People whose hand has stayed stiff after a stroke need to have the fingers opened and closed many times a day, for months. Most have no therapist at home, and many live alone and have only the other hand to work with. We sell home-therapy kits online, and want a pneumatic hand rehabilitation kit: a pump box for the table, a powered glove for the right hand and one for the left, an inflatable massage mitten and a wall adapter.

The gloves must close the hand far enough to hold a cup, and also open a hand that wants to stay shut. The user must be able to leave out a sore finger. Stopping, or losing power, must let go of the hand. Gloves wear out sooner than the box, so the user must be able to change one without tools. The box must also take the contact lead of our mirror glove, which has a two-pole GX12 plug.

| Need | Target or limit |
|---|---|
| Kits a year | 20,000 |
| Hand length | 160 to 180 mm |
| Curl from straight | fingers at least 150° in all, thumb 90° |
| Resistance at the fingertip, closing and opening | 0.25 kg |
| One stroke, whole hand | 6 s at most |
| Mass carried on the hand | 120 g at most |
| Box and both gloves | 1.2 kg at most |
| Box with its fittings, no hose | 230 x 180 x 65 mm at most |
| Reach from box to glove | at least 1 m |
| Keys | at least 12 mm across |
| Supply | 12 V, 15 W running, from NEMA 1-15 outlets |
| Massage pressure | 24 kPa; 40 kPa at most after any one fault |
| Room | 5 to 40 °C |
| Knocks in the post | 30 g |

The designer's answer:

**What a stiff finger asks of its knuckle**

The worst joint is the knuckle of a long finger, held straight. On a 170 mm hand it lies about 90 mm behind the fingertip, and the load acts in the middle of the fingertip's pocket, 82 mm from the pivot. That makes 0.25 kg x 9.81 x 0.082 m = 0.20 N m. The weight of the drive on the finger adds about 0.01. So each finger needs 0.21 N m, both ways. A 180 mm hand, with about 5 mm more lever, needs 0.22.

**No hinges beside the fingers**

A jointed frame would need its pivots on the wearer's joints. Between a 160 and a 180 mm hand, the distance from knuckle to fingertip changes by about 10 mm, so every frame would need setting by a user with one good hand. I use the wearer's own joints as pivots, and let cloth and a soft actuator bend over them. The actuator lies on the back of the digit, because in the palm it would be in the way of the cup.

**Bellows, because air must also pull**

A smooth bladder could close the hand, but it goes flat under vacuum and can't open it. Bellows push and pull. The cloth beneath doesn't stretch along the finger, so bellows that lengthen curl it, and bellows that shorten lift it straight.

The folds are 17 mm across the crests and 11 mm at the roots, with a 0.4 mm wall. Their mean diameter of 13.6 mm gives 145 mm².

- Closing: 0.12 N/mm² x 145 mm² = 17.4 N, 13.25 mm above the middle of the cloth, gives 0.23 N m.
- Opening: 0.07 N/mm² x 145 mm² = 10.2 N. The cloth puckers, so the lever reaches the wearer's joints, about 23 mm below: 0.23 N m.

With 14 mm crests on the same roots, the area is 115 mm² and closing gives only 0.18 N m.

A finger's full curl is 180°. The folds' upper side lies 21.75 mm above the middle of the cloth, so it grows by 68 mm. The long fingers share that among 28 folds, 2.4 mm each, and the little finger among 23, 3.0 mm each. A fold lies flat at 4.5 mm.

The bellows are blown from soft PVC of 93 Shore A. Rigid PVC wouldn't bend.

**Keeping a thin column straight**

A pressurised column of bellows 121 mm long would buckle sideways, so bands hold it after every three to five folds. They are 16 mm across, 7.5 mm long, and stand on short posts on a 1.2 mm strip that is stitched to the cloth. These rails are moulded in softer PVC, of 85 Shore A, which takes the same solvent cement as the bellows. The plain lands are cemented into their bands, which keep them round under vacuum.

The thrust goes into the cloth at both ends. The tip caps, and the short inlet caps of thumb and little finger, therefore stand on buttresses 5.5 mm wide, with a heel 4.5 mm long under the first folds.

**The glove round it**

The blue back is neoprene with a woven face. The black panel and cuff stretch, because the skin over the joints grows as the hand closes. A knit pocket holds each fingertip, and a loop 25 to 33 mm behind the tip holds the finger to the actuator. Hook tape shuts the wrist and palm straps. Each digit has a cock in its air line, so it can sit out. A plain cock shut under pressure would trap its air, and hold that finger even after a stop. These have a third way, which opens the digit to the room as they shut.

**One pump for both directions**

A second pump for vacuum would add another 188 g. Two three-way valves of 24 g each reverse one pump instead. With both coils on, it fills the hose; with both off, it empties it.

Filled and curled, each digit holds at most 23 cm³. Five digits and the hose hold about 130 cm³, and 130 x 1.9 bar of change is some 250 cm³ of free air. At 5 l/min that takes 3 s, before the pump's flow falls with pressure.

A third valve is open when it has no current, and vents the hose. The stop key cuts the drives' supply through a latch, whatever the controller does. A relief valve opens at 140 kPa.

**One coupling for gloves and mitten**

One thumb-latch coupling serves either glove or the mitten, and opens with one hand. It also means that someone can run a glove programme into the mitten, at five times its pressure. A regulator in the box couldn't tell them apart, so the mitten carries two relief valves of its own, in line, and each passes the pump's whole flow at 32 kPa. With only one, a valve stuck shut would let a glove programme put 120 kPa on the hand. A sensor in the box ends the normal stroke at 24 kPa. The mitten has a chamber on each side of the hand, each welded from two sheets of 0.3 mm soft PVC, inside fabric covers.

**The box**

The two ABS shells have 2.4 mm walls. The pump sits on foam, with its motor in a silicone sleeve under a steel clamp. In a 30 g knock its 188 g pushes with 55 N, and padded ribs stop it at both ends of the crank case. The vent valve is energised for the whole session, so it is held at half duty, 0.5 W, under a steel plate whose bosses stand 26 mm from the valve's middle. The board hangs under the keypad.

**Processes at 20,000 kits**

Each kit has 28 bellows and 28 rails, 560,000 of each a year. The bellows are extrusion blown and trimmed at the necks. Rails, caps, shells and manifolds are injection moulded, with draft and core pins. The shell's three ports are drilled in a jig, which saves slides in the mould. Cloth and film are cut flat on steel-rule dies; clamp and plates are stamped; hose plugs are turned from brass. Pump, valves, cocks, coupling, tubes, relief valves and adapter are bought.

**Building and mending**

Pump, valves and tubes go into the lower shell from above, and the board into the lid. The leads have slack for the lid to tilt up by 60° while plugged in, and four screws from below close the box. On each digit, rails and bellows go on from the wrist to the fingertip. A knuckle bellows is sucked flat to pass the bands, springs open, and is then cemented. The user changes a worn glove at the coupling.

**Check against the brief**

| Target | Verdict |
|---|---|
| 20,000 a year | not shown yet: the processes suit it, but mould cavities, cycle times and the hours of sewing and cementing have to be worked out |
| Hands of 160 to 180 mm | to be tested on users |
| Curl | met in travel: 180°, thumb 105° |
| 0.25 kg at the fingertip | to be tested, as the margins are thin: straight, 0.23 against 0.22 N m on a 180 mm hand. At full curl the folds take an estimated 0.07 N m, which leaves 0.16 against 0.15 |
| 6 s stroke | to be tested; planned for 5 s |
| 120 g on the hand | missed by estimate: the actuators weigh 3 x 18 + 15 + 13 = 82 g, and with cloth, cocks and tubes it comes to about 130 g; to be weighed. Thinner walls on bands and caps must save at least 10 g; how thin they can be has to be worked out |
| Box and gloves, 1.2 kg | about 1.0 kg estimated; to be weighed |
| Box size | met: 200 x 155 x 56 mm |
| Reach | met: 1.2 m hose |
| Keys | met: 14 mm |
| 12 V, 15 W | met: pump 8.4, two valves 4.1, vent valve 0.5, electronics 0.7, together 13.7 W. The pump's start briefly takes more, from a 24 W adapter with NEMA 1-15 pins |
| Massage pressure | met by the ratings: 24 kPa by the sensor in normal use, and 32 kPa by the mitten's relief valves if the control fails, or if one of the two is stuck |
| 5 to 40 °C | missed at 5 °C: the stiffer folds take an estimated 0.16 N m, so a cold glove doesn't fully curl a stiff finger. The bellows need a PVC with a cold-resistant plasticiser, whose folds take at most 0.23 - 0.15 = 0.08 N m at 5 °C; to be tested, also at 40 °C and -70 kPa, as folds that soft in the cold collapse sooner when warm |
| 30 g knocks | to be tested |
| One-handed use | coupling and keys suit it; putting the glove on is to be tested |
| Mirror glove | met: GX12 socket |
| Letting go at a stop | met: the vent valve empties the hose and every digit with an open cock, and a shut cock opens its own digit to the room |

Other weak spots stay open. The tip caps and short inlet caps lean by an estimated 13° and 19° at 120 kPa; they need stiffer buttresses, even as their walls get thinner. At full curl the folds may collapse near -80 kPa, which the pump can just reach, so the control must stop it at -70 kPa. The cock handles are 22 mm long at 13 mm spacing, so neighbours can't all lie square across; but the plugs shut from about 45° on. Bellows life, warm and cold, is untested; months of daily strokes have to be run on the bench before release, and folds that crack need a new compound or wall.

Open points, which the model below doesn't show yet:

- Bands, caps and bellows compound: no release before weight, lean and cold are solved, as the moulds depend on them.

design.py (build123d, millimetres) builds the pieces and their assembly, and ends with product, the parts list, where each made piece names the folder of its shop programs. Its other words: bodies: what moves as one, the first standing still; joins: how the copies of a body hold; joints: a tree, each at 0 in the pose drawn; cables: drawn only; order: each copy with the way it comes from, and how far; show: about six seconds of the product at work; beside: lies by the product; slings: cloth or cord fast to two bodies; yearly: how many are made in a year; spec: the ratings, loads, sizes and flows of such a product; drives: what moves each axis; tools: tool points with their payload. Part 1 of 3:

FILE: design.py
"""Pneumatic hand rehabilitation kit: pump box, right and left glove, massage mitten and wall adapter."""
import math
from collections import namedtuple
from itertools import accumulate

from build123d import *


UP = (Align.CENTER, Align.CENTER, Align.MIN)
DOWN = (Align.CENTER, Align.CENTER, Align.MAX)
RIGHT, LEFT = 1, -1
HANDS = {RIGHT: "Right", LEFT: "Left"}

# Where the five items lie on the table
HOST = Pos(-129, 165)
GLOVE = {RIGHT: Pos(151, 75), LEFT: Pos(4, -204) * Rot(0, 0, 3)}
MITTEN_AT = Pos(-200, -62) * Rot(0, 0, 1)
ADAPTER = Pos(176, -122) * Rot(0, 0, 22)
HANK = Pos(231, -166) * Rot(0, 0, 66)

# Air lines: every barb takes tube of 4 mm bore
HOSE_D, INNER_TUBE_D, TUBE_BORE = 6, 7, 4
BARB_L, BARB_D, BARB_NECK, BARB_TIP, BARB_CONE, AIRWAY = 7, 4.9, 4.2, 3.8, 3, 2.4

# Host: shells
HOST_W, HOST_D, HOST_H, HOST_CORNER, HOST_EDGE = 200, 143, 55, 6.5, 3
WALL, DRAFT, FOOT_H, SPLIT = 2.4, 1.5, 3, 33
FLOOR, CEILING = FOOT_H + WALL, HOST_H - WALL
TERRACES = [(-39.5, 53, 0), (-48.5, 61, 1), (-57.5, 80, 2), (-80, 0, 3)]  # front, rear, drop below the face
LIP_W, LIP_H, LIP_PLAY = 1.1, 2.4, 0.15
POSTS = [(x, y) for x in (-89, 89) for y in (-60.5, 60.5)]
BOSS_D, PILOT_D, CLEAR_D, TOWER_D, TOWER_BORE, TOWER_ROOF = 6.2, 2.3, 3.3, 10, 6.4, 2.4
FEET = [(x, y) for x in (-74, 74) for y in (-56, 56)]
VENTS, VENT_AT, VENT_PITCH, VENT_L, VENT_W = 7, (44, -56), 5, 14, 2
BUZZER_AT, SOUND_SLOTS = (69, -7), 3
PORT_HOLE, COUPLING_X, SOCKET_X, JACK_X, PORT_Z = 12.2, -24, 25, 68, 16

# Host: keypad and board
OVERLAY_W, OVERLAY_D, OVERLAY_Y, OVERLAY_T, EMBOSS, KEY_D = 163, 71, 7.5, 0.3, 0.7, 14  # each dome stands 0.3 clear of its 8.5 mm switch
MODE_KEYS = [(x, y) for y in (25, -3.5) for x in (-64, -43, -22)]
TIMER_AT, TIMER_L, TIMER_SPAN, POWER_KEY = (26, 8.5), 44, 26, (47, 11)
KEYS = [*MODE_KEYS, *[(TIMER_AT[0], TIMER_AT[1] + way * TIMER_SPAN / 2) for way in (1, -1)], POWER_KEY]
LAMPS = [(x, y - 6.5) for x, y in MODE_KEYS]
KEY_HOLE, LAMP_HOLE = 7.4, 2
TIME_DISPLAY, RATE_DISPLAY = (1, 21, 15), (1, -4.5, 7.5)  # x, y, width
DISPLAY_D, DISPLAY_H, WINDOW_PLAY = 14, 7.2, 1
PANE_AT, PANE_W, PANE_D, PANE_T, PANE_R = (1, 8.25), 22, 47, 0.5, 2  # under the overlay, it seals both windows
BOARD_W, BOARD_D, BOARD_T, BOARD_TOP = 156, 66, 1.6, 46.6
BOARD_UNDER = BOARD_TOP - BOARD_T
BOARD_HOLE_D, BOARD_BOSS_D, BOARD_PILOT_D = 2.5, 4.8, 1.7
BOARD_HOLES = [(x, OVERLAY_Y + y) for x in (-73, -11, 73) for y in (-28.5, 28.5)]
HEADERS = {"pump": (14, 36), "suction valve": (28, 36), "pressure valve": (42, 36), "vent valve": (14, -20), "supply": (60, 36), "mirror": (38, -21)}  # between poles 1 and 2
Connector = namedtuple("Connector", "series poles depth")
LOAD_PLUG = Connector("XH", 2, 5.8)
OWN_PLUGS = {"supply": Connector("XH", 3, 5.8), "mirror": Connector("EH", 2, 3.8)}  # neither lead fits the other's header or a load's
LOAD_HEADERS = [place for name, place in HEADERS.items() if name not in OWN_PLUGS]
HEADER_H, PLUG_H, POLE_PITCH = 7, 9.8, 2.5
SENSOR_AT, SENSOR_H = (-50, -18), 4

PAD_W, PAD_L, PAD_R, PAD_T, PAD_SQUEEZED = 26, 44, 3, 3, 2
CRANK_W, CRANK_DEEP, MOTOR_D, MOTOR_L = 32, 30, 28, 48
PUMP_AT = (-49, 39, FLOOR + PAD_SQUEEZED + CRANK_W / 2)  # the motor's axis, on the crank case
HEAD_FROM, HEAD_L, HEAD_COVER, PORT_OUT, PORT_SPAN, PORT_BOSS = 22, 18, 4, 31, 14, 6
AIR_Z, PORT_Y = PUMP_AT[2] - PORT_SPAN / 2, PUMP_AT[1] - PORT_OUT
SLEEVE_D, SLEEVE_BORE, SLEEVE_L, SLEEVE_X = 33, 27, 24, -25  # before it is stretched over the motor
CLAMP_T, CLAMP_W, CLAMP_FLAT, CLAMP_SPAN, CLAMP_L, CLAMP_BEND, CLAMP_NIP, CLAMP_DROP = 1, 14, 4, 47, 57, 1, 0.3, 3
CLAMP_SEAT = PUMP_AT[2] - CLAMP_DROP
CLAMP_BOSSES = [(SLEEVE_X, PUMP_AT[1] + way * CLAMP_SPAN / 2) for way in (-1, 1)]
RIB_T, CRADLE_H = 1.5, 11
STOP_W, STOP_H, STOP_GUSSET, STOP_PAD_H = 10, 16, 10, 12
STOPS = [Pos(PUMP_AT[0] - CRANK_DEEP / 2 + way * (CRANK_DEEP / 2 + PAD_SQUEEZED), y, FLOOR) * Rot(0, 0, 90 - 90 * way) for way, y in ((-1, 33), (1, 18.5))]  # X points away from the pump
COIL_L, COIL_W, COIL_H, NOSE_D, NOSE_L, VALVE_SCREWS = 22, 16, 15, 12, 10, 12
COMMON_Y = COIL_L / 2 + NOSE_L / 2
SUCTION_X, PRESSURE_X, VALVE_Y = 15, 58, PORT_Y - COMMON_Y
PLATE_T, PLATE_L, PLATE_W, PLATE_R, PLATE_SPAN, VALVE_CLEAR = 1, 62, 22, 2, 12, 2.8
PLATE_AT = ((SUCTION_X + PRESSURE_X) / 2, VALVE_Y, AIR_Z + COIL_H / 2)
PLATE_BOSSES = [(PLATE_AT[0], VALVE_Y + way * PLATE_SPAN / 2) for way in (-1, 1)]
VALVE_HOLES = [(x, VALVE_Y + way * VALVE_SCREWS / 2) for x in (SUCTION_X, PRESSURE_X) for way in (-1, 1)]
MAIN_Y, RETURN_X, TEE_ARM, RELIEF_X, RELIEF_RISE, RELIEF_L, FILTER_L = -41, 80, 5, 40, 20, 12, 14
VENT_X, VENT_PLATE_L, VENT_REACH = -83, 44, 26  # the vent valve hangs under a steel plate, this far from the plate's bosses
VENT_PLATE_AT = (VENT_X, MAIN_Y + (VENT_PLATE_L - PLATE_W) / 2, PLATE_AT[2])
VENT_SCREWS = [(VENT_X + way * VALVE_SCREWS / 2, MAIN_Y) for way in (-1, 1)]
VENT_BOSSES = [(VENT_X + way * PLATE_SPAN / 2, MAIN_Y + VENT_REACH) for way in (-1, 1)]
SLACK_X, SLACK_Y, SLACK_Z = -2, (-9.5, -32), 24.5  # the loop in the sensor's tube, which lets the lid open

# Glove: 1.5 mm fabric-faced neoprene, cut flat. Places are those of the right hand's pattern; the glove stands on its cuff and palm strap
CLOTH, BACK_Z, STALL_W, STALL_R, TIP_OVER = 1.5, 36, 24, 10, 1.5
DRAPE, DRAPE_R, DRAPE_AT = 30, 10, 17.2  # the cloth falls away toward the thumb: angle, outside radius, and where it begins, across from the thumb's middle
WEBS = (2.6, 3.9, 1.6)  # radius between each finger and the next
THUMB_WEB = ((-62, 95), (-48, 97), (-42, 108))  # its edge, from the thumb to the index finger
SEAM_SIDE, YOKE = 8.2, (64, 107, 119, 108, 70)  # a seam lies this far beside each finger's middle; the blue cloth meets the black so far behind each tip
YARN_D, ZIGZAG_W, ZIGZAG_PITCH = 0.5, 3, 3.5
KNIT, POCKET_END, LOOP_FROM, LOOP_L = 1, 15, 25, 8  # a pocket for the fingertip, and a loop behind the end joint; an 18 mm finger stretches their knit by half
WRIST_AT, WRIST_TURN, CUFF_W, CUFF_L, STRAP_L, STRAP_GAP = (-4, 35), 15, 72, 33, 23, 1
PALM_AT, PALM_TURN, PALM_W, PALM_L = (8, 94), -15, 91, 16  # it crosses the palm between the thumb's web and the knuckles
TAB_L, TAB_W, TAB_R = 50, 16, 3  # hook tape that shuts the wrist and palm straps, and lets them out by 15

# Glove: actuators. Each joint has its bellows, and each link a rail: a thin strip whose bands hold the plain lands between the ribbed lengths.
# Two bellows meet inside a band
CREST_D, FOLD_PITCH = 17, 2.7  # close folds make up for the least wall that can be blown
ROOT_D, BELLOWS_WALL, FOLD_R, NECK_L = 11, 0.4, 0.5, 3.2  # a fold lies flat when it is opened by 4.5
LAND_RAMP = 45  # each land swells to fit its eye and is cemented there, so the band keeps it round under vacuum
BAND_D, BAND_L, BAND_EDGE, CAP_L, CAP_NOSE, INLET_L, SHORT_INLET_L = 16, 7.5, 0.8, 12, 4.5, 16, 9
AXIS_H, POST_W, POST_INSET, STRIP_W, STRIP_T, STRIP_R = 12.5, 4, 1.1, 15, 1.2, 2
BUTTRESS_W, HEEL_L, HEEL_H = 5.5, 4.5, 3.5  # under the tip caps and the short inlet caps
SOCKET_PLAY, THROAT_D, LEAD_IN, RAIL_DRAFT = 0.06, 9, 0.3, 0.6
SHOULDER_L, LINE_Z = BAND_L - 2 * NECK_L, BACK_Z + AXIS_H
JOINT_FOLDS = 5
Section = namedtuple("Section", "folds inlet")  # the folds before each band of a rail, and the length of its inlet cap
SECTIONS = {
    "End": Section((JOINT_FOLDS,), 0), "Thumb": Section((JOINT_FOLDS, 5), 0),
    "Middle": Section((JOINT_FOLDS, 3, 3), 0), "Short middle": Section((JOINT_FOLDS, 3), 0),
    "Knuckle": Section((3, 4, 5), INLET_L), "Short knuckle": Section((3, 3, 4), SHORT_INLET_L)}
LONG, SHORT, STUBBY = ("End", "Middle", "Knuckle"), ("End", "Short middle", "Short knuckle"), ("Thumb", "Short knuckle")
KNUCKLE_BELLOWS = {LONG: "Knuckle bellows", SHORT: "Short knuckle bellows", STUBBY: "Thumb bellows"}  # it runs through the two rear rails
BELLOWS = {"Joint bellows": (JOINT_FOLDS,), **{name: SECTIONS[rails[-2]].folds[1:] + SECTIONS[rails[-1]].folds for rails, name in KNUCKLE_BELLOWS.items()}}
FINGER_RANGE, THUMB_RANGE = {"end joint": 40, "middle joint": 80, "knuckle": 60}, {"end joint": 60, "knuckle": 45}
Digit = namedtuple("Digit", "name tip lean aside sections cock")
DIGITS = THUMB, INDEX, MIDDLE, RING, LITTLE = (  # aside: how far the actuator lies off the middle of its stall; cock: x, y, turn, roll on its tube
    Digit("thumb", (-100, 119.5), -32, 0, STUBBY, (-40, 11, 18, -70)),
    Digit("index", (-36, 195), -7, 0, LONG, (-3.5, 18, 0, 0)),
    Digit("middle", (2.5, 212), 2, 0, LONG, (9.5, 18, 0, 0)),
    Digit("ring", (42.5, 201), 11, 0, LONG, (22.5, 18, 0, 0)),
    Digit("little", (71, 163), 20, 4.5, SHORT, (35.5, 18, 0, 70)))
FINGERS = DIGITS[1:]

# Glove: cocks, manifold and hose
COCK_VENT_D, COCK_VENT_TURN, COCK_BRANCH_D = 1.2, 160, 3  # the vent's place round the body lets it open just before the plug shuts, at 43 degrees, and stay open to 90
COCK_D, COCK_H, COCK_PLUG_D, HANDLE_L, HANDLE_W, HANDLE_H, HUB_H, DIMPLE_D = 10, 11, 6.5, 22, 3.6, 3.5, 2, 2.4
MANIFOLD_AT, MANIFOLD_L, MANIFOLD_D, OUTLET_PITCH, OUTLET_L, CORE_DRAFT = (16, -17), 38, 6.4, 10, 5.5, 0.5
HOSE_TURN, HOSE_END = 67, {RIGHT: (74, -128), LEFT: (74, -95)}  # the 1.2 m hoses are drawn short

# Hose plug, for a 1/8 inch thumb-latch quick coupling
NOSE_DIA, NOSE_LEN, COLLAR_D, COLLAR_L, PLUG_EDGE = 7.8, 11, 10, 6, 0.5
NOSE_TIP, NOSE_RAMP = 5.8, 1.8  # the ramp presses the latch down
RING_BORE, RING_CORD, RING_AT, RING_GROOVE, CATCH_D, CATCH_AT, CATCH_W = 5.5, 1.5, 2.8, 2, 6, 7.7, 1.8

# Mitten, about the centre of its round end
MITTEN_R, MITTEN_CUFF, MITTEN_SIDE, MITTEN_BULGE, MITTEN_CORNER = 81.5, 54, 175, 14, 2
COVER_T, FILM_T = 1, 0.3
INLET_AT, INLET_TURN, INLET_HOLE, ELBOW_D, ELBOW_H, ELBOW_ARM = (-35, -86), -15, 14, 7, 5, 3.6
FLANGE_D, FLANGE_T = 13, 0.8  # the elbow's flange is welded on the film, and shows in the cover's hole
MITTEN_TILT = 2.6
MITTEN = MITTEN_AT * Pos(0, MITTEN_R) * Rot(-MITTEN_TILT, 0, 0) * Pos(0, -MITTEN_R, COVER_T + 2 * FILM_T)
FORK_AT, FORK_TURN, FORK_ROLL, FORK_HALF, FORK_ARM = (-65, -146), -6, -45, 32, 7
BRANCH_RUNS = {1: (10, 30), -1: (10, 22)}  # how far the upper and the lower branch run straight, from the Y piece and from the elbow
MITTEN_HOSE_END = (-72, -222)  # the 1.2 m hose is drawn short
GUARD_D, GUARD_L, GUARD_CAP, TAIL_L = 10, 12, 9, 16  # the mitten's own two relief valves, next to its plug

# Adapter, lying on its side
CASE_L, CASE_T, CASE_H, CASE_R, CASE_SEAM, RELIEF_LEN = 80, 38, 46, 7, -1, 14
GRIP_PITCH, GRIP_W, GROOVE_DEEP = 4.4, 1.6, 0.7
BLADE_W, BLADE_T, BLADE_L, BLADE_SPAN, BLADE_X, PIN_PAD = 6.3, 1.5, 16, 12.7, -22, 3  # NEMA 1-15
CORD_D, HANK_L, HANK_FAN, HANK_WAIST, HANK_RISE, TIE_T = 3.2, 92, (7, -6, 3, -3), 2, 3.6, 0.6  # a fan for each turn
HANK_H = (len(HANK_FAN) + 0.5) * HANK_RISE + CORD_D


# ---- Features that many pieces share

def turned(profile):
    """A solid of revolution about Z from (radius, z) corners."""
    with BuildPart() as part:
        with BuildSketch(Plane.XZ):
            Polygon(*profile, align=None)
        revolve(axis=Axis.Z)
    return part.part


def barb_profile(z=0):
    return [(BARB_NECK / 2, z), (BARB_NECK / 2, z + BARB_L - BARB_CONE), (BARB_D / 2, z + BARB_L - BARB_CONE), (BARB_TIP / 2, z + BARB_L)]


def spigot(way, reach, d=HOSE_D, at=(0, 0, 0)):
    """An arm of diameter d and length reach that ends in a barb."""
    return Plane(at, z_dir=way) * turned([(0, 0), (d / 2, 0), (d / 2, reach), *barb_profile(reach), (0, reach + BARB_L)])


def airway(way, reach, at=(0, 0, 0), start=0):
    return Plane(at, z_dir=way) * Solid.make_cylinder(AIRWAY / 2, reach + BARB_L - start, Plane.XY.offset(start))


def point(place, x=0, y=0, z=0):
    return (place * Pos(x, y, z)).position


def direction(place, x, y, z):
    return point(place, x, y, z) - place.position


def make_tube(corners, bend=0, d=HOSE_D):
    with BuildPart() as tube:
        with BuildLine() as path:
            FilletPolyline(*corners, radius=bend) if bend else Line(*corners)
        with BuildSketch(Plane(corners[0], z_dir=Vector(corners[1]) - Vector(corners[0]))):
            Circle(d / 2)
            Circle(TUBE_BORE / 2, mode=Mode.SUBTRACT)
        sweep(path=path.wire())
    return tube.part


def make_screw(d, length, head_d, head_h, pointed=True):
    """Pan head with a cross recess."""
    tip = [(0.1 * d, -length), (d / 2, 0.8 * d - length)] if pointed else [(d / 2, -length)]
    with BuildPart() as screw:
        add(turned([(0, -length), *tip, (d / 2, 0), (head_d / 2, 0), (head_d / 2, 0.6 * head_h), (head_d / 3, head_h), (0, head_h)]))
        with Locations((0, 0, head_h)), PolarLocations(0, 2, angular_range=180):
            Box(head_d / 2, d / 4, head_h / 2, align=DOWN, mode=Mode.SUBTRACT)
    return screw.part


# ---- Host: shells and keypad

def tub(inset, to_z):
    """The drafted box from the split line to to_z, with its far edge rounded."""
    with BuildPart() as part:
        with BuildSketch(Plane.XY.offset(SPLIT)):
            RectangleRounded(HOST_W - 2 * inset, HOST_D - 2 * inset, HOST_CORNER - inset)
        extrude(amount=to_z - SPLIT, taper=DRAFT)
        fillet(part.edges().group_by(Axis.Z)[-1 if to_z > SPLIT else 0], max(HOST_EDGE - inset, 1))
    return part.part


def crown(inset):
    """The top shell's stepped body, or with the wall as inset the room inside it."""
    with BuildPart() as part:
        for front, rear, drop in TERRACES:
            top, rise, shift = HOST_H - drop - inset, HOST_H - SPLIT, inset * math.tan(math.radians(22.5))
            with BuildPart() as terrace:
                add(tub(inset, top))
                with BuildSketch(Plane.YZ):
                    Polygon((front + shift - rise, top - rise), (rear - shift + rise, top - rise), (rear - shift - 1, top + 1), (front + shift + 1, top + 1), align=None)
                extrude(amount=HOST_W, both=True, mode=Mode.INTERSECT)
    return part.part


def lip_block(inset, height):
    with BuildPart() as part:
        with BuildSketch(Plane.XY.offset(SPLIT)):
            RectangleRounded(HOST_W - 2 * inset, HOST_D - 2 * inset, HOST_CORNER - inset)
        extrude(amount=height, taper=DRAFT)
    return part.part


def boss(z_root, z_tip, d=BOSS_D, pilot=PILOT_D):
    """A screw boss, drafted from its root, with a pilot hole and a lead-in."""
    way, lean = math.copysign(1, z_tip - z_root), abs(z_tip - z_root) * math.tan(math.radians(0.6))
    return turned([(pilot / 2 - lean / 2, z_root), (d / 2 + lean, z_root), (d / 2, z_tip), (pilot / 2 + lean / 2 + LEAD_IN, z_tip), (pilot / 2 + lean / 2, z_tip - way * LEAD_IN)])


def windows():
    with BuildSketch() as sketch:
        for x, y, width in (TIME_DISPLAY, RATE_DISPLAY):
            with Locations((x, y)):
                RectangleRounded(width + WINDOW_PLAY, DISPLAY_D + WINDOW_PLAY, 0.5)
    return sketch.sketch


def top_room():
    return crown(WALL) + lip_block(WALL - LIP_W - LIP_PLAY, LIP_H + 2 * LIP_PLAY)


def make_top_shell():
    with BuildPart() as shell:
        add(crown(0))
        add(top_room(), mode=Mode.SUBTRACT)
        for x, y in POSTS:
            drop = min(drop for front, rear, drop in TERRACES if front + BOSS_D < y < rear - BOSS_D)
            add(Pos(x, y) * boss(CEILING - drop + 1.2, SPLIT))
        with Locations(*BOARD_HOLES):
            add(boss(CEILING, BOARD_TOP, BOARD_BOSS_D, BOARD_PILOT_D))
        with BuildSketch(Plane.XY.offset(HOST_H)):  # the overlay's recess
            with Locations((0, OVERLAY_Y)):
                RectangleRounded(OVERLAY_W + 0.6, OVERLAY_D + 0.6, 1.3)
        extrude(amount=-OVERLAY_T, mode=Mode.SUBTRACT)
        with BuildSketch(Plane.XY.offset(HOST_H)):  # the pane's rebate
            with Locations(PANE_AT):
                RectangleRounded(PANE_W + 0.4, PANE_D + 0.4, PANE_R)
        extrude(amount=-OVERLAY_T - PANE_T, mode=Mode.SUBTRACT)
        with BuildSketch(Plane.XY.offset(HOST_H)):
            add(windows())
            with Locations(*KEYS):
                RectangleRounded(KEY_HOLE, KEY_HOLE, 0.8)
            with Locations(*LAMPS):
                Circle(LAMP_HOLE / 2)
        extrude(amount=-WALL, mode=Mode.SUBTRACT)
    return shell.part


def wall_port(x, way):
    """On the outside of the front (-1) or rear (1) wall, with Z pointing out and Y up."""
    y = HOST_D / 2 - (SPLIT - PORT_Z) * math.tan(math.radians(DRAFT))
    return Pos(x, way * y, PORT_Z) * Rot(0, 0, 90 + 90 * way) * Rot(90 + DRAFT, 0, 0)


PORTS = COUPLING, SOCKET, JACK = wall_port(COUPLING_X, -1), wall_port(SOCKET_X, -1), wall_port(JACK_X, 1)
TOWER_LEAN = (SPLIT - FOOT_H) * math.tan(math.radians(0.6))


def screw_wells():
    well = turned([(0, FOOT_H), (TOWER_BORE / 2 + TOWER_LEAN, FOOT_H), (TOWER_BORE / 2, SPLIT - TOWER_ROOF), (0, SPLIT - TOWER_ROOF)])
    return [Pos(x, y) * well for x, y in POSTS]


def pump_stop():
    """A rib with two gussets behind it, which takes a knock along the motor's axis."""
    with BuildPart() as stop:
        with BuildSketch():
            Rectangle(RIB_T + STOP_GUSSET, STOP_W, align=(Align.MIN, Align.CENTER))
            with Locations((RIB_T, 0)):
                Rectangle(STOP_GUSSET, STOP_W - 2 * RIB_T, align=(Align.MIN, Align.CENTER), mode=Mode.SUBTRACT)
        extrude(amount=STOP_H, taper=0.6)
        with BuildSketch(Plane.XZ):
            Polygon((RIB_T + 1, STOP_H), (RIB_T + STOP_GUSSET, RIB_T), (RIB_T + STOP_GUSSET, STOP_H), align=None)
        extrude(amount=STOP_W, both=True, mode=Mode.SUBTRACT)
    return stop.part


def make_bottom_shell(drilled=True):
    with BuildPart() as shell:
        add(tub(0, FOOT_H))
        add(lip_block(WALL - LIP_W, LIP_H))
        add(tub(WALL, FLOOR), mode=Mode.SUBTRACT)
        with BuildSketch(Plane.XY.offset(SPLIT)):
            RectangleRounded(HOST_W - 2 * WALL, HOST_D - 2 * WALL, HOST_CORNER - WALL)
        extrude(amount=LIP_H, mode=Mode.SUBTRACT)
        with Locations(*[(x, y, FLOOR) for x, y in POSTS]):
            Cone(TOWER_D / 2 + TOWER_LEAN, TOWER_D / 2, SPLIT - FLOOR, align=UP)
            Cylinder(CLEAR_D / 2, SPLIT, align=UP, mode=Mode.SUBTRACT)
        add(screw_wells(), mode=Mode.SUBTRACT)
        add([place * pump_stop() for place in STOPS])
        with BuildPart():  # the pump's cradle
            with BuildSketch(Plane.XY.offset(FLOOR)):
                with Locations((SLEEVE_X, PUMP_AT[1])), GridLocations(SLEEVE_L * 2 / 3, 1, 2, 1):
                    Rectangle(RIB_T, SLEEVE_D + 2)
            extrude(amount=CRADLE_H, taper=0.6)
            with Locations(Pos(SLEEVE_X, *PUMP_AT[1:])):
                Cylinder(SLEEVE_D / 2, SLEEVE_L, rotation=(0, 90, 0), mode=Mode.SUBTRACT)
        with Locations(*CLAMP_BOSSES):
            add(boss(FLOOR, CLAMP_SEAT))
        with Locations(*PLATE_BOSSES, *VENT_BOSSES):
            add(boss(FLOOR, PLATE_AT[2]))
        with BuildSketch(Plane.XY.offset(FOOT_H)):  # the pump breathes and the buzzer sounds through these
            for place, count in ((VENT_AT, VENTS), ((BUZZER_AT[0] + VENT_PITCH, BUZZER_AT[1]), SOUND_SLOTS)):
                with Locations(place), GridLocations(VENT_PITCH, 1, count, 1):
                    SlotOverall(VENT_L, VENT_W, rotation=90)
        extrude(amount=WALL, mode=Mode.SUBTRACT)
        if drilled:
            with Locations(*PORTS):
                Cylinder(PORT_HOLE / 2, 3 * WALL, mode=Mode.SUBTRACT)
    return shell.part


def key_domes(z):
    with BuildPart() as domes:
        with BuildSketch(Plane.XY.offset(z)):
            with Locations(*MODE_KEYS, POWER_KEY):
                Circle(KEY_D / 2)
            with Locations(TIMER_AT):
                SlotOverall(TIMER_L, KEY_D, rotation=90)
        extrude(amount=EMBOSS, taper=55)
    return domes.part


def make_overlay():
    with BuildPart() as overlay:
        with BuildSketch():
            with Locations((0, OVERLAY_Y)):
                RectangleRounded(OVERLAY_W, OVERLAY_D, 1)
            add(windows(), mode=Mode.SUBTRACT)  # the pane below shuts them
        extrude(amount=OVERLAY_T)
        add(key_domes(OVERLAY_T))
        add(key_domes(0), mode=Mode.SUBTRACT)
    return overlay.part


def make_pane():
    with BuildPart() as pane:
        with BuildSketch():
            RectangleRounded(PANE_W, PANE_D, PANE_R)
        extrude(amount=PANE_T)
    return pane.part


def make_board():
    with BuildPart() as board:
        with BuildSketch():
            with Locations((0, OVERLAY_Y)):
                RectangleRounded(BOARD_W, BOARD_D, 2)
            with Locations(*BOARD_HOLES):
                Circle(BOARD_HOLE_D / 2, mode=Mode.SUBTRACT)
        extrude(amount=BOARD_T)
    return board.part


def make_display(width, digits):
    with BuildPart() as display:
        Box(width, DISPLAY_D, DISPLAY_H, align=UP)
        with BuildSketch(Plane.XY.offset(DISPLAY_H)):  # seven segments a digit
            with GridLocations(width / digits, 1, digits, 1):
                with GridLocations(1, 4.2, 1, 3):
                    Rectangle(3.2, 0.8)
                with GridLocations(4.4, 4.2, 2, 2):
                    Rectangle(0.8, 3.2)
        extrude(amount=-0.2, mode=Mode.SUBTRACT)
    return display.part


def make_header(kind=LOAD_PLUG):
    row = (kind.poles - 1) * POLE_PITCH
    with BuildPart() as header, Locations(((row - POLE_PITCH) / 2, 0)):
        Box(row + 4.9, kind.depth, HEADER_H, align=DOWN)
        with Locations((0, 0, -2)):
            Box(row + 3.4, kind.depth - 1.5, HEADER_H, align=DOWN, mode=Mode.SUBTRACT)
            with Locations((0, -kind.depth / 2)):
                Box(row + 0.5, 2, HEADER_H, align=DOWN, mode=Mode.SUBTRACT)  # keyway
    return header.part


def make_lead_plug(kind=LOAD_PLUG):
    row = (kind.poles - 1) * POLE_PITCH
    with BuildPart() as plug, Locations(((row - POLE_PITCH) / 2, 0)):
        with Locations((0, 0, -2)):
            Box(row + 3.45, kind.depth - 1.45, PLUG_H - 2, align=DOWN)
            with Locations((0, 0.6 - kind.depth / 2)):
                Box(row + 0.3, 1, PLUG_H - 2, align=DOWN)  # key
        with Locations((0, 0, -PLUG_H)), GridLocations(POLE_PITCH, 1, kind.poles, 1):
            Cylinder(0.8, 2, align=UP, mode=Mode.SUBTRACT)
    return plug.part


def make_sensor():
    with BuildPart() as sensor:
        Box(11, 11, SENSOR_H - 1, align=DOWN)
        add(spigot((0, 0, -1), SENSOR_H))
        add(airway((0, 0, -1), SENSOR_H, start=2), mode=Mode.SUBTRACT)
    return sensor.part


def make_foot():
    return turned([(0, -FOOT_H), (4.2, -FOOT_H), (5, 0), (0, 0)])


# ---- Host: pump, valves and connectors

def make_pump_case():
    """Crank case; the motor's axis is X."""
    with BuildPart() as case:
        with Locations((-CRANK_DEEP / 2, (CRANK_W / 2 - HEAD_FROM) / 2)):
            Box(CRANK_DEEP, CRANK_W / 2 + HEAD_FROM, CRANK_W)
        fillet(case.edges().filter_by(Axis.Y), 1.5)
    return case.part


def make_pump_head():
    with BuildPart() as head:
        with Locations((-CRANK_DEEP / 2, -HEAD_FROM - HEAD_L / 2)):
            Box(CRANK_DEEP, HEAD_L, CRANK_W)
        fillet(head.edges().filter_by(Axis.Y), 1.5)
        for z in (-PORT_SPAN / 2, PORT_SPAN / 2):  # inlet below, outlet above
            add(spigot((1, 0, 0), PORT_BOSS, 9, (0, -PORT_OUT, z)))
            add(airway((1, 0, 0), PORT_BOSS, (0, -PORT_OUT, z)), mode=Mode.SUBTRACT)
    return head.part


def make_pump_cover():
    face = Plane((-CRANK_DEEP / 2, -HEAD_FROM - HEAD_L, 0), x_dir=(1, 0, 0), z_dir=(0, -1, 0))
    with BuildPart() as cover:
        with BuildSketch(face):
            RectangleRounded(CRANK_DEEP, CRANK_W, 1.5)
        extrude(amount=HEAD_COVER)
        with Locations(face.offset(HEAD_COVER)), GridLocations(CRANK_DEEP - 7, CRANK_W - 7, 2, 2):
            Box(7, 7, HEAD_COVER / 2, align=DOWN, mode=Mode.SUBTRACT)
            Cylinder(2.4, HEAD_COVER / 2, align=DOWN)  # the head's four screws
    return cover.part


MOTOR_TAGS = [(MOTOR_L + 5, y, 0) for y in (-10, 10)]


def make_pump_motor():
    with BuildPart() as motor:
        with BuildSketch(Plane.YZ):
            Circle(MOTOR_D / 2)
        extrude(amount=MOTOR_L)
        fillet(motor.edges().sort_by(Axis.X)[-1], 1)
        with BuildSketch(Plane.YZ.offset(MOTOR_L)):
            Circle(5)
        extrude(amount=2.5)
        with Locations(*MOTOR_TAGS):
            Box(5, 0.5, 2.8, align=(Align.MAX, Align.CENTER, Align.CENTER))
    return motor.part


def make_sleeve():
    return turned([(SLEEVE_BORE / 2, -SLEEVE_L / 2), (SLEEVE_D / 2, -SLEEVE_L / 2), (SLEEVE_D / 2, SLEEVE_L / 2), (SLEEVE_BORE / 2, SLEEVE_L / 2)])


def make_pump_pad():
    with BuildPart() as pad:
        with BuildSketch():
            RectangleRounded(PAD_W, PAD_L, PAD_R)
        extrude(amount=PAD_T)
    return pad.part


def make_stop_pad():
    with BuildPart() as pad:
        with BuildSketch():
            RectangleRounded(STOP_PAD_H, STOP_W, 1)
        extrude(amount=PAD_T)
    return pad.part


CLAMP_H = CLAMP_DROP + SLEEVE_D / 2 - CLAMP_NIP  # inside, above its feet
CLAMP_ARCH = (SLEEVE_D - CLAMP_FLAT) / 2


def make_pump_clamp():
    half, t = SLEEVE_D / 2, CLAMP_T
    with BuildPart() as clamp:
        with BuildSketch(Plane.YZ) as section:
            Polygon((0, CLAMP_H), (half, CLAMP_H), (half, 0), (CLAMP_L / 2, 0), (CLAMP_L / 2, t), (half + t, t), (half + t, CLAMP_H + t), (0, CLAMP_H + t), align=None)
            for corner, radius in (((half, CLAMP_H), CLAMP_ARCH), ((half + t, CLAMP_H + t), CLAMP_ARCH + t), ((half, 0), CLAMP_BEND + t), ((half + t, t), CLAMP_BEND)):
                fillet(section.vertices().sort_by_distance(corner)[0], radius)
            mirror(about=Plane.YZ)
        extrude(amount=CLAMP_W / 2, both=True)
        with GridLocations(1, CLAMP_SPAN, 1, 2):
            Cylinder(CLEAR_D / 2, 3 * t, mode=Mode.SUBTRACT)
    return clamp.part


def make_valve_plate():
    with BuildPart() as plate:
        with BuildSketch():
            RectangleRounded(PLATE_L, PLATE_W, PLATE_R)
            with GridLocations(PRESSURE_X - SUCTION_X, VALVE_SCREWS, 2, 2):
                Circle(VALVE_CLEAR / 2, mode=Mode.SUBTRACT)
            with GridLocations(1, PLATE_SPAN, 1, 2):
                Circle(CLEAR_D / 2, mode=Mode.SUBTRACT)
        extrude(amount=PLATE_T)
    return plate.part


def make_vent_plate():
    """It cools the vent valve's coil, and keeps it off the plastic."""
    with BuildPart() as plate:
        with BuildSketch():
            RectangleRounded(PLATE_W, VENT_PLATE_L, PLATE_R)
            for d, places in ((VALVE_CLEAR, VENT_SCREWS), (CLEAR_D, VENT_BOSSES)):
                with Locations(*[(x - VENT_PLATE_AT[0], y - VENT_PLATE_AT[1]) for x, y in places]):
                    Circle(d / 2, mode=Mode.SUBTRACT)
        extrude(amount=PLATE_T)
    return plate.part


COIL_TAGS = [(COIL_W / 2 + 3, y, 0) for y in (-3, 3)]
REAR_PORT, FRONT_PORT, SIDE_PORT = COIL_L / 2 + 2, COIL_L / 2 + NOSE_L + 1, NOSE_D / 2 + 1


def make_valve_coil():
    """The rear port is open to the common one at rest."""
    with BuildPart() as coil:
        Box(COIL_W, COIL_L, COIL_H)
        fillet(coil.edges().filter_by(Axis.X), 1)
        add(spigot((0, -1, 0), REAR_PORT))
        add(airway((0, -1, 0), REAR_PORT, start=COIL_L / 2), mode=Mode.SUBTRACT)
        with Locations(*COIL_TAGS):
            Box(3, 0.5, 2, align=(Align.MAX, Align.CENTER, Align.CENTER))
        with Locations((0, 0, COIL_H / 2)), GridLocations(1, VALVE_SCREWS, 1, 2):
            Cylinder(1.25, 4, align=DOWN, mode=Mode.SUBTRACT)
    return coil.part


def make_valve_nose():
    """The common port is at the side; the front port opens to it when the coil is on."""
    with BuildPart() as nose:
        with Locations((0, COMMON_Y)):
            Cylinder(NOSE_D / 2, NOSE_L, rotation=(90, 0, 0))
        add([spigot((0, 1, 0), FRONT_PORT - COMMON_Y, at=(0, COMMON_Y, 0)), spigot((-1, 0, 0), SIDE_PORT, at=(0, COMMON_Y, 0))])
        add([airway((0, 1, 0), FRONT_PORT, start=COMMON_Y + 3), airway((-1, 0, 0), SIDE_PORT, (0, COMMON_Y, 0), 3)], mode=Mode.SUBTRACT)
    return nose.part


def make_vent_valve():
    """On the same coil frame. Without current its barb is open to the vent at the other end."""
    with BuildPart() as valve:
        add(make_valve_coil())
        with Locations((0, COIL_L / 2)):
            Cylinder(AIRWAY / 2, 4, rotation=(90, 0, 0), mode=Mode.SUBTRACT)  # vent
    return valve.part


def make_branch(ways, reach):
    """A tee or a Y piece."""
    with BuildPart() as branch:
        Sphere(HOSE_D / 2 + 0.4)
        add([spigot(way, reach) for way in ways])
        add([airway(way, reach) for way in ways], mode=Mode.SUBTRACT)
        Sphere(AIRWAY / 2 + 0.4, mode=Mode.SUBTRACT)
    return branch.part


def make_relief_valve():
    with BuildPart() as valve:
        add(turned([(0, -RELIEF_L), (4, -RELIEF_L), (5.5, 2 - RELIEF_L), (5.5, -2), (3, 0), *barb_profile(), (0, BARB_L)]))
        add(airway((0, 0, 1), 0), mode=Mode.SUBTRACT)
        with Locations((0, 0, -RELIEF_L)):
            Cylinder(1.5, 4, align=UP, mode=Mode.SUBTRACT)  # vent
    return valve.part


def make_filter():
    """A foam cap on the intake barb."""
    return turned([(TUBE_BORE / 2, 0), (6, 0), (6, FILTER_L), (0, FILTER_L), (0, BARB_L + 2), (TUBE_BORE / 2, BARB_L + 2)])


COUPLING_L, COUPLING_BACK, COUPLING_BORE, PANEL_THREAD = 11, 9, 7.9, 12
LATCH_AT = COUPLING_L - 3


def make_coupling():
    with BuildPart() as body:
        add(turned([(0, COUPLING_L), (6.5, COUPLING_L), (7, COUPLING_L - 0.5), (7, 0), (PANEL_THREAD / 2, 0), (PANEL_THREAD / 2, -COUPLING_BACK), (0, -COUPLING_BACK)]))
        with BuildSketch():
            RegularPolygon(7.5, 6, major_radius=False)
        extrude(amount=2.5)
        add(spigot((0, 0, -1), COUPLING_BACK + 1))
        add(airway((0, 0, -1), COUPLING_BACK + 1), mode=Mode.SUBTRACT)
        add(turned([(0, -0.5), (COUPLING_BORE / 2, -0.5), (COUPLING_BORE / 2, COUPLING_L - 0.8), (COUPLING_BORE / 2 + 0.5, COUPLING_L), (0, COUPLING_L)]), mode=Mode.SUBTRACT)
        with Locations((0, 0, LATCH_AT)):
            Box(10, 20, 1, align=UP, mode=Mode.SUBTRACT)
    return body.part


def make_coupling_latch():
    """Its spring lifts the plate into the plug's groove; the thumb tab lets go."""
    with BuildPart() as latch:
        with BuildSketch(Plane.XY.offset(LATCH_AT)):
            with Locations((0, 1.5)):
                Rectangle(10, 16)
            with Locations((0, 0.9)):
                Circle(COUPLING_BORE / 2 + 0.1, mode=Mode.SUBTRACT)
        extrude(amount=1)
        with BuildSketch(Plane.XZ.offset(-9.5)):
            with Locations((0, LATCH_AT - 2)):
                RectangleRounded(11, 8, 2.5)
        extrude(amount=-1)
    return latch.part


def make_panel_nut():
    with BuildPart() as nut:
        with BuildSketch():
            RegularPolygon(7, 6, major_radius=False)
            Circle(PANEL_THREAD / 2, mode=Mode.SUBTRACT)
        extrude(amount=2)
    return nut.part


SOCKET_FRONT, SOCKET_BACK, SOCKET_BORE = 9.5, 6.5, 9.6  # GX12
SOCKET_CUPS = [(x, 0, -SOCKET_BACK - 3.5) for x in (-2.7, 2.7)]


def socket_key():
    """The rib that lets the plug in one way only."""
    return Pos(0, SOCKET_BORE / 2, -SOCKET_BACK) * Solid.make_cylinder(0.9, SOCKET_BACK + SOCKET_FRONT - 1)


def socket_bead():
    """The insert's collar, over which the shell is rolled."""
    return Pos(0, 0, 0.8 - SOCKET_BACK) * Solid.make_cylinder(SOCKET_BORE / 2 + 0.5, 2)


def make_socket_shell():
    r = PANEL_THREAD / 2
    with BuildPart() as shell:
        add(turned([(SOCKET_BORE / 2, -SOCKET_BACK), (r, -SOCKET_BACK), (r, -2), (7.5, -2), (7.5, 0), (r, 0), (r, SOCKET_FRONT - 0.4), (r - 0.4, SOCKET_FRONT), (SOCKET_BORE / 2, SOCKET_FRONT)]))
        add(socket_bead(), mode=Mode.SUBTRACT)
        add(socket_key())
    return shell.part


def make_socket_insert():
    with BuildPart() as insert:
        with Locations((0, 0, -SOCKET_BACK)):
            Cylinder(SOCKET_BORE / 2, SOCKET_BACK + 1, align=UP)
        add(socket_bead())
        add(socket_key(), mode=Mode.SUBTRACT)
        with Locations(*SOCKET_CUPS):
            Cylinder(0.5, 17.5, align=UP)
    return insert.part


JACK_L = 14
JACK_TAGS = [(x, 0, -JACK_L - 4.5) for x in (0, 4)]


def make_jack():
    with BuildPart() as jack:  # for a 5.5 x 2.1 barrel plug
        add(turned([(0, -JACK_L), (PANEL_THREAD / 2, -JACK_L), (PANEL_THREAD / 2, 0), (6.9, 0), (6.9, 1.5), (6.4, 2), (3.15, 2), (3.15, -8), (1, -8), (1, 1), (0, 1)]))
        with Locations(*JACK_TAGS):
            Box(0.4, 2.2, 4.5, align=UP)
    return jack.part


def inner_tubes():
    """Corners and bend radius of each silicone tube in the host."""
    port, low, high = PUMP_AT[0] + PORT_BOSS, AIR_Z, AIR_Z + PORT_SPAN
    turn_y, sensor_x, sensor_y = VALVE_Y + FRONT_PORT + 19, *SENSOR_AT
    return {
        "Suction tube": ([(port, PORT_Y, low), (SUCTION_X - SIDE_PORT, PORT_Y, low)], 0),
        "Pressure tube": ([(port, PORT_Y, high), (SUCTION_X + 9, PORT_Y, high), (PRESSURE_X - 20, PORT_Y, low), (PRESSURE_X - SIDE_PORT, PORT_Y, low)], 13),
        "Return tube": ([(PRESSURE_X, VALVE_Y + FRONT_PORT, low), (PRESSURE_X, turn_y, low), (RETURN_X, turn_y, low), (RETURN_X, MAIN_Y, low), (RELIEF_X + TEE_ARM, MAIN_Y, low)], 10.5),
        "Return link": ([(RELIEF_X - TEE_ARM, MAIN_Y, low), (SUCTION_X + TEE_ARM, MAIN_Y, low)], 0),
        "Vacuum link": ([(SUCTION_X, VALVE_Y - REAR_PORT, low), (SUCTION_X, MAIN_Y + TEE_ARM, low)], 0),
        "Main link": ([(SUCTION_X - TEE_ARM, MAIN_Y, low), (COUPLING_X + TEE_ARM, MAIN_Y, low)], 0),
        "Outlet link": ([(COUPLING_X, MAIN_Y - TEE_ARM, low), point(COUPLING, z=-COUPLING_BACK - 1.2)], 0),
        "Sensor link": ([(COUPLING_X - TEE_ARM, MAIN_Y, low), (sensor_x + TEE_ARM, MAIN_Y, low)], 0),
        "Relief link": ([(RELIEF_X, MAIN_Y, low + TEE_ARM), (RELIEF_X, MAIN_Y, low + RELIEF_RISE)], 0),
        "Vent link": ([(sensor_x - TEE_ARM, MAIN_Y, low), (VENT_X + REAR_PORT, MAIN_Y, low)], 0),
        "Sensor tube": ([(sensor_x, MAIN_Y + TEE_ARM, low), (sensor_x, SLACK_Y[0], low), (SLACK_X, SLACK_Y[0], low), (SLACK_X, SLACK_Y[1], low + 2), (sensor_x + 20, SLACK_Y[1], SLACK_Z),
                         (sensor_x, sensor_y, SLACK_Z), (sensor_x, sensor_y, BOARD_UNDER - SENSOR_H)], 10)}


# ---- Glove: actuators. Each piece lies along Y, with its axis through the origin; the first fold of a bellows, or the first before a rail, begins there

def band_fronts(folds):
    """Where each ribbed length ends, and a band begins."""
    return [run - BAND_L for run in accumulate(count * FOLD_PITCH + BAND_L for count in folds)]


def section_length(name):
    return band_fronts(SECTIONS[name].folds)[-1] + (SECTIONS[name].inlet or BAND_L)


def section_starts(digit):
    """Measured back from the tip; the last is the end of the inlet cap."""
    return list(accumulate(map(section_length, digit.sections), initial=CAP_L))


def bellows_starts(digit):
    *joints, _, _ = section_starts(digit)
    return [*joints, joints[-1] + section_length("End")]


def pivot(name):
    return SECTIONS[name].folds[0] * FOLD_PITCH / 2


def fold_section():
    """One fold's wall as (radius, y), from root to root."""
    root, crest = (ROOT_D - BELLOWS_WALL) / 2, (CREST_D - BELLOWS_WALL) / 2
    rise, run = crest - root - 2 * FOLD_R, FOLD_PITCH / 2
    lean = math.atan2(run, rise) - math.asin(2 * FOLD_R / math.hypot(rise, run))  # of a flank
    apex = FOLD_R / math.sin(lean) - FOLD_R
    with BuildLine() as middle:
        FilletPolyline(*[(crest + apex if k % 2 else root - apex, -k * run) for k in range(-1, 4)], radius=FOLD_R)
    with BuildSketch() as fold:
        add(Face(middle.wire().offset_2d(BELLOWS_WALL / 2)))
        Rectangle(CREST_D, FOLD_PITCH, align=(Align.MIN, Align.MAX), mode=Mode.INTERSECT)
    return fold.sketch


def bellows_section(name, past=0):
    """Ribbed lengths between plain lands. The necks run on by past until they are trimmed."""
    fold, fronts = fold_section(), band_fronts(BELLOWS[name])
    lands = [(-NECK_L - past, NECK_L + past), *[(front, BAND_L) for front in fronts[:-1]], (fronts[-1], NECK_L + past)]
    with BuildSketch() as section:
        with Locations(*[(0, (k + 1) * FOLD_PITCH - front) for front, folds in zip(fronts, BELLOWS[name]) for k in range(folds)]):
            add(fold)
        for front, length in lands:
            with Locations((ROOT_D / 2, -front)):
                Rectangle(BELLOWS_WALL, length, align=Align.MAX)
        for front in fronts[:-1]:
            swell = LEAD_IN + min(front, fronts[-1] - front - BAND_L) * math.tan(math.radians(RAIL_DRAFT))  # the eyes widen away from the sockets
            for inset, mode in ((0, Mode.ADD), (BELLOWS_WALL, Mode.SUBTRACT)):
                with Locations((ROOT_D / 2 - inset, -front - BAND_L / 2)):
                    Trapezoid(BAND_L - inset, swell, LAND_RAMP, rotation=-90, align=(Align.CENTER, Align.MIN), mode=mode)
    return section.sketch


def make_bellows(name):
    section = bellows_section(name)
    with BuildPart() as bellows:
        revolve(section, axis=Axis.Y)
    return bellows.part


def drafted(outline, width):
    """An outline in Y and Z, drawn both ways from the parting plane."""
    with BuildPart() as body:
        for way in (1, -1):
            with BuildSketch(Plane.YZ):
                add(outline)
            extrude(amount=way * width / 2, taper=RAIL_DRAFT)
    return body.part


def strip(front, rear):
    """The foot of a rail, which is stitched to the cloth along both edges."""
    with BuildSketch() as side:
        with Locations((-front, -AXIS_H)):
            Rectangle(rear - front, STRIP_T, align=(Align.MAX, Align.MIN))
    with BuildPart() as foot:
        add(drafted(side.sketch, STRIP_W))
        fillet([edge for edge in foot.edges().filter_by(Axis.Z) if abs(edge.center().X) > POST_W], STRIP_R)
    return foot.part


def barrel(front, length, nose=BAND_EDGE):
    """A band or a cap, on its short post."""
    lean = BAND_D / 2 * math.tan(math.radians(RAIL_DRAFT))
    with BuildSketch() as side:
        with Locations((-front - length / 2, 0)):
            Rectangle(length, 2 * BAND_D)
    with BuildSketch() as post:
        with Locations((POST_INSET - front - length, STRIP_T / 2 - AXIS_H)):
            Rectangle(length - 2 * POST_INSET - nose + BAND_EDGE, AXIS_H - ROOT_D / 2, align=Align.MIN)
    with BuildPart() as band:
        with BuildSketch() as outline:
            with Locations((0, lean - front)):
                Rectangle(BAND_D / 2, length + 2 * lean, align=(Align.MIN, Align.MAX))
            for end, radius in ((0, BAND_EDGE), (-1, nose)):
                fillet(outline.vertices().group_by(Axis.X)[-1].sort_by(Axis.Y)[end], radius)
        revolve(axis=Axis.Y)
        add(drafted(side.sketch, 2 * BAND_D), mode=Mode.INTERSECT)
        add(drafted(post.sketch, POST_W))
    return band.part


def buttress(length):
    """A cap's wide post, which leads the bellows' thrust into the strip. Its heel runs out under the first folds, toward -Y."""
    sole, top = STRIP_T / 2 - AXIS_H, -THROAT_D / 2
    with BuildSketch() as side:
        Polygon((-HEEL_L, sole), (length, sole), (length, top), (0, top), (0, HEEL_H - AXIS_H), (-HEEL_L, sole + STRIP_T), align=None)
    return drafted(side.sketch, BUTTRESS_W)


def core_pin(profile):
    """A bore from (radius, distance back along the rail) corners."""
    return Plane.XZ * turned([(0, profile[0][1]), *profile, (0, profile[-1][1])])


def socket(d, mouth, depth, reach):
    """The corners of a pin that comes from reach outside the mouth, and forms a lead-in and a seat for a neck or a tube."""
    r, way = (d + SOCKET_PLAY) / 2, math.copysign(1, depth)
    return [(r + LEAD_IN + reach * math.tan(math.radians(RAIL_DRAFT)), mouth - way * reach), (r + LEAD_IN, mouth - way * SOCKET_PLAY), (r, mouth + way * LEAD_IN), (r, mouth + depth)]


def tube_depth(name):
    return min(SECTIONS[name].inlet - NECK_L - SHOULDER_L, HOSE_D)


def rail_pins(name, reach=1):
    """The front and the rear core pin. They meet in the inlet cap, or else in the first band, which couples two bellows; the other bands are plain eyes."""
    (folds, inlet), end = SECTIONS[name], section_length(name)
    front = band_fronts(folds)[-1 if inlet else 0]
    rear, d, throat, depth = (end, HOSE_D, TUBE_BORE, tube_depth(name)) if inlet else (front + BAND_L, ROOT_D, THROAT_D, NECK_L)
    floor = rear - depth - SHOULDER_L
    hollow = [(THROAT_D / 2, front + NECK_L), (THROAT_D / 2 - LEAD_IN, floor - LEAD_IN), (throat / 2, floor)] if inlet == INLET_L else []
    return (core_pin([*socket(ROOT_D, front, NECK_L, front + reach), *hollow]),
            core_pin([*socket(d, rear, -depth, end - rear + reach), (throat / 2, rear - depth), (throat / 2, floor)]))

def make_rail(name):
    folds, inlet = SECTIONS[name]
    fronts, short = band_fronts(folds), inlet == SHORT_INLET_L
    with BuildPart() as rail:
        add(strip(fronts[0] + POST_INSET, section_length(name) - (0 if short else POST_INSET)))
        add([*[barrel(front, BAND_L) for front in fronts[:-1]], barrel(fronts[-1], inlet or BAND_L)])
        if short:
            add(Pos(0, -fronts[-1]) * Rot(0, 0, 180) * buttress(inlet))
        add(rail_pins(name), mode=Mode.SUBTRACT)
    return rail.part


def cap_pin(reach=1):
    wall = (BAND_D - ROOT_D) / 2
    return core_pin([*socket(ROOT_D, 0, -NECK_L, reach), (ROOT_D / 2 - BELLOWS_WALL, -NECK_L), (THROAT_D / 2, wall + 1 - CAP_L), (THROAT_D / 2 - 1, wall - CAP_L)])


def make_tip_cap():
    with BuildPart() as cap:
        add([strip(POST_INSET - CAP_L, HEEL_L), buttress(CAP_L - POST_INSET), barrel(-CAP_L, CAP_L, CAP_NOSE)])
        add(cap_pin(), mode=Mode.SUBTRACT)
    return cap.part


# ---- Glove: fabric. Every panel is die-cut flat, and neoprene is sewn edge to edge, by a zigzag stitch across the butt
# The blue back is pieced from one panel for each joint, with the seams along the rails and under the bands

def stall(digit, hand=RIGHT):
    """A digit's frame in the flat pattern: the origin under the actuator's tip, Y pointing out of the fingertip."""
    return Pos(hand * digit.tip[0], digit.tip[1]) * Rot(0, 0, -hand * digit.lean)


def along(digit, back, across=0):
    return point(stall(digit), across, -back)


def crossing(a, a2, b, b2):
    """Where the line through a and a2 meets that through b and b2."""
    u, v = a2 - a, b2 - b
    return a + u * ((b - a).cross(v).Z / u.cross(v).Z)


def draping(angle, hand=RIGHT):
    """In the thumb's frame: the line of the flat cloth at which it has fallen by this angle, and the move that takes it there."""
    line, centre = DRAPE_AT - math.radians(angle) * (DRAPE_R - CLOTH / 2), CLOTH - DRAPE_R
    return line, Pos(hand * DRAPE_AT, 0, centre) * Rot(0, -hand * angle, 0) * Pos(-hand * line, 0, -centre)


def cloth_frame(digit, hand=RIGHT):
    """A digit's frame in the glove, on the underside of its stall."""
    return Pos(0, 0, BACK_Z - CLOTH) * stall(digit, hand) * draping(DRAPE * (digit is THUMB), hand)[1]


def actuator(digit, hand=RIGHT):
    """The actuator's axis in the glove, at its tip."""
    return cloth_frame(digit, hand) * Pos(hand * digit.aside, 0, CLOTH + AXIS_H)


def on_digit(hand, digit, mark):
    return GLOVE[hand] * actuator(digit, hand) * Pos(0, -mark)


def stall_end(digit):
    """A stall meets its root panel under the band where the knuckle's bellows begins."""
    return bellows_starts(digit)[-1] - BAND_L / 2


def web(finger):
    """Start, middle and end of the arc between a finger and the digit before it."""
    if finger is INDEX:
        return [Vector(p) for p in THUMB_WEB]
    k = FINGERS.index(finger) - 1
    before, radius, reach = FINGERS[k], WEBS[k], STALL_W / 2 + WEBS[k]
    centre = crossing(along(before, 0, reach), along(before, 1, reach), along(finger, 0, -reach), along(finger, 1, -reach))
    inward = (direction(stall(before), 0, -1, 0) + direction(stall(finger), 0, -1, 0)).normalized()
    return [centre - direction(stall(before), radius, 0, 0), centre + inward * radius, centre + direction(stall(finger), radius, 0, 0)]


def side_seam(finger):
    """From the end of the web in to a finger's rail, and back along that to the black panel."""
    mark = -point(stall(finger).inverse(), *web(finger)[-1]).Y
    return [web(finger)[-1], along(finger, mark, -SEAM_SIDE), along(finger, YOKE[DIGITS.index(finger)], -SEAM_SIDE)]


def inlet_edge(digit, *across):
    return [along(digit, section_starts(digit)[-1] + CLOTH, x) for x in across]


def root_pattern(digit):
    """The cloth over a knuckle, with the web toward the next finger."""
    left, right = (along(digit, stall_end(digit), way * STALL_W / 2) for way in (-1, 1))
    thumb_side = [along(THUMB, YOKE[0], -STALL_W / 2)] if digit is THUMB else side_seam(digit)[::-1]
    with BuildSketch() as pattern:
        with BuildLine():
            if digit is LITTLE:
                Polyline(*thumb_side, left, right, *inlet_edge(LITTLE, STALL_W / 2, -SEAM_SIDE), close=True)
            else:
                after = DIGITS[DIGITS.index(digit) + 1]
                arc = ThreePointArc(*web(after))
                TangentArc(arc @ 0, right, tangent=-(arc % 0)) if digit is THUMB else Line(arc @ 0, right)
                Polyline(*side_seam(after), *thumb_side, left, right)
        make_face()
    return pattern.sketch


def wrist(hand):
    return Pos(hand * WRIST_AT[0], WRIST_AT[1]) * Rot(0, 0, hand * WRIST_TURN)


def palm(hand):
    return Pos(hand * PALM_AT[0], PALM_AT[1]) * Rot(0, 0, hand * PALM_TURN)


def back_pattern():
    """The black panel: from the cuff up along the little finger, across the yoke, and down under the thumb's rail."""
    with BuildSketch() as pattern:
        Polygon(*[point(wrist(RIGHT), way * CUFF_W / 2) for way in (-1, 1)], *inlet_edge(LITTLE, SEAM_SIDE, -SEAM_SIDE), *[side_seam(finger)[-1] for finger in FINGERS[::-1]],
                along(THUMB, YOKE[0], -STALL_W / 2), *inlet_edge(THUMB, -STALL_W / 2), align=None)
    return pattern.sketch


def make_panel(pattern, hand, draped):
    """A flat panel; one that reaches the thumb falls away toward it."""
    frame, flat = stall(THUMB), extrude(stall(THUMB).inverse() * pattern, CLOTH, dir=(0, 0, 1))
    with BuildPart() as panel:
        if draped:
            steps = [draping(DRAPE * k / 4) for k in range(5)]
            fallen = [(frame * move, flat.split(Plane.YZ.offset(line), Keep.BOTTOM)) for line, move in steps]
            loft([place * rest.faces().sort_by(Axis.X)[-1] for place, rest in fallen])
            add([frame * flat.split(Plane.YZ.offset(DRAPE_AT)), fallen[-1][0] * fallen[-1][1]])
        else:
            add(frame * flat)
        if hand == LEFT:
            mirror(about=Plane.YZ, mode=Mode.REPLACE)
    return panel.part


def make_root_panel(digit, hand):
    return make_panel(root_pattern(digit), hand, digit is THUMB)


def make_back_panel(hand):
    return make_panel(back_pattern(), hand, True)


def tongue(end, thickness):
    """A strip with a round tip, as far back as end."""
    with BuildPart() as piece:
        with BuildSketch() as outline:
            with Locations((0, TIP_OVER)):
                Rectangle(STALL_W, TIP_OVER + end, align=(Align.CENTER, Align.MAX))
            fillet(outline.vertices().group_by(Axis.Y)[-1], STALL_R)
        extrude(amount=thickness)
    return piece.part


def make_stall_tip():
    return tongue(stall_end(THUMB), CLOTH)


def cross_strip(front, rear, thickness):
    with BuildPart() as piece:
        with BuildSketch():
            with Locations((0, -front)):
                Rectangle(STALL_W, rear - front, align=(Align.CENTER, Align.MAX))
        extrude(amount=thickness)
    return piece.part


def make_finger_stall():
    return cross_strip(stall_end(THUMB), stall_end(INDEX), CLOTH)


def make_finger_loop():
    """Sewn under a stall by its two ends. It lies flat until the finger stretches it open."""
    return cross_strip(LOOP_FROM, LOOP_FROM + LOOP_L, KNIT)


def make_tip_pocket():
    """Sewn under a stall round its tip. It lies flat until the finger stretches it open."""
    return tongue(POCKET_END, KNIT)


Band = namedtuple("Band", "width bottom top length")  # outside sizes
BANDS = {
    "Cuff": Band(CUFF_W, 2 * CLOTH, BACK_Z, CUFF_L),
    "Wrist strap": Band(CUFF_W + 2 * CLOTH, CLOTH, BACK_Z + CLOTH, STRAP_L),
    "Palm strap": Band(PALM_W, CLOTH, BACK_Z - CLOTH, PALM_L)}
STRAPS = tuple(BANDS)


def make_band(name):
    """A strip that goes round the wrist or the palm, and opens underneath."""
    band = BANDS[name]
    with BuildPart() as part:
        with BuildSketch(Plane.XZ):
            with Locations((0, (band.top + band.bottom) / 2)):
                SlotOverall(band.width, band.top - band.bottom)
                SlotOverall(band.width - 2 * CLOTH, band.top - band.bottom - 2 * CLOTH, mode=Mode.SUBTRACT)
            with Locations((0, band.bottom)):
                Rectangle(STRAP_GAP, 4 * CLOTH, mode=Mode.SUBTRACT)
        extrude(amount=band.length)
    return part.part


def make_strap_tab():
    with BuildPart() as tab:
        with BuildSketch():
            RectangleRounded(TAB_L, TAB_W, TAB_R)
        extrude(amount=CLOTH)
    return tab.part


# ---- Glove: cocks, manifold, tubes and plug

def make_cock_body():
    with BuildPart() as body:
        Cylinder(COCK_D / 2, COCK_H)
        chamfer(body.edges().sort_by(Axis.Z)[0], 0.8)
        add([spigot((0, way, 0), COCK_D / 2 + 0.5) for way in (1, -1)])
        add([airway((0, way, 0), COCK_D / 2 + 0.5) for way in (1, -1)], mode=Mode.SUBTRACT)
        with Locations((0, 0, COCK_H / 2)):
            Cylinder(COCK_PLUG_D / 2, COCK_H - 1.5, align=DOWN, mode=Mode.SUBTRACT)
        add(Plane((0, 0, 0), z_dir=point(Rot(0, 0, COCK_VENT_TURN), 1)) * Solid.make_cylinder(COCK_VENT_D / 2, COCK_D), mode=Mode.SUBTRACT)  # vent
    return body.part


def make_cock_plug():
    """Open when the handle lies along the tube. Turned across, its side branch joins the digit's barb, at +Y, to the vent."""
    with BuildPart() as plug:
        with Locations((0, 0, COCK_H / 2)):
            Cylinder(COCK_PLUG_D / 2, COCK_H - 2, align=DOWN)
            Cylinder(COCK_D / 2, HUB_H, align=UP)
        with BuildSketch(Plane.XY.offset(COCK_H / 2 + HUB_H)):
            SlotOverall(HANDLE_L, HANDLE_W, rotation=90)
        extrude(amount=HANDLE_H, taper=3)
        with Locations((0, 0, COCK_H / 2 + HUB_H + HANDLE_H)):
            Cylinder(DIMPLE_D / 2, 0.4, align=DOWN, mode=Mode.SUBTRACT)
        Cylinder(AIRWAY / 2, COCK_D, rotation=(90, 0, 0), mode=Mode.SUBTRACT)
        add(Plane((0, 0, 0), z_dir=(1, 0, 0)) * Solid.make_cylinder(COCK_BRANCH_D / 2, COCK_D), mode=Mode.SUBTRACT)
    return plug.part


OUTLETS = [(k - 1.5) * OUTLET_PITCH for k in range(len(FINGERS))]


def manifold_core(way, reach, at=(0, 0, 0)):
    """A core pin, widest at the barb's mouth."""
    length = reach + BARB_L
    return Plane(at, z_dir=way) * Solid.make_cone(AIRWAY / 2 + 0.1 - length * math.tan(math.radians(CORE_DRAFT)), AIRWAY / 2 + 0.1, length)


def manifold_body():
    with BuildPart() as body:
        add([spigot((way, 0, 0), MANIFOLD_L / 2, MANIFOLD_D) for way in (1, -1)])
        add([spigot((0, 1, 0), OUTLET_L, HOSE_D - 0.6, (x, 0, 0)) for x in OUTLETS])
    return body.part
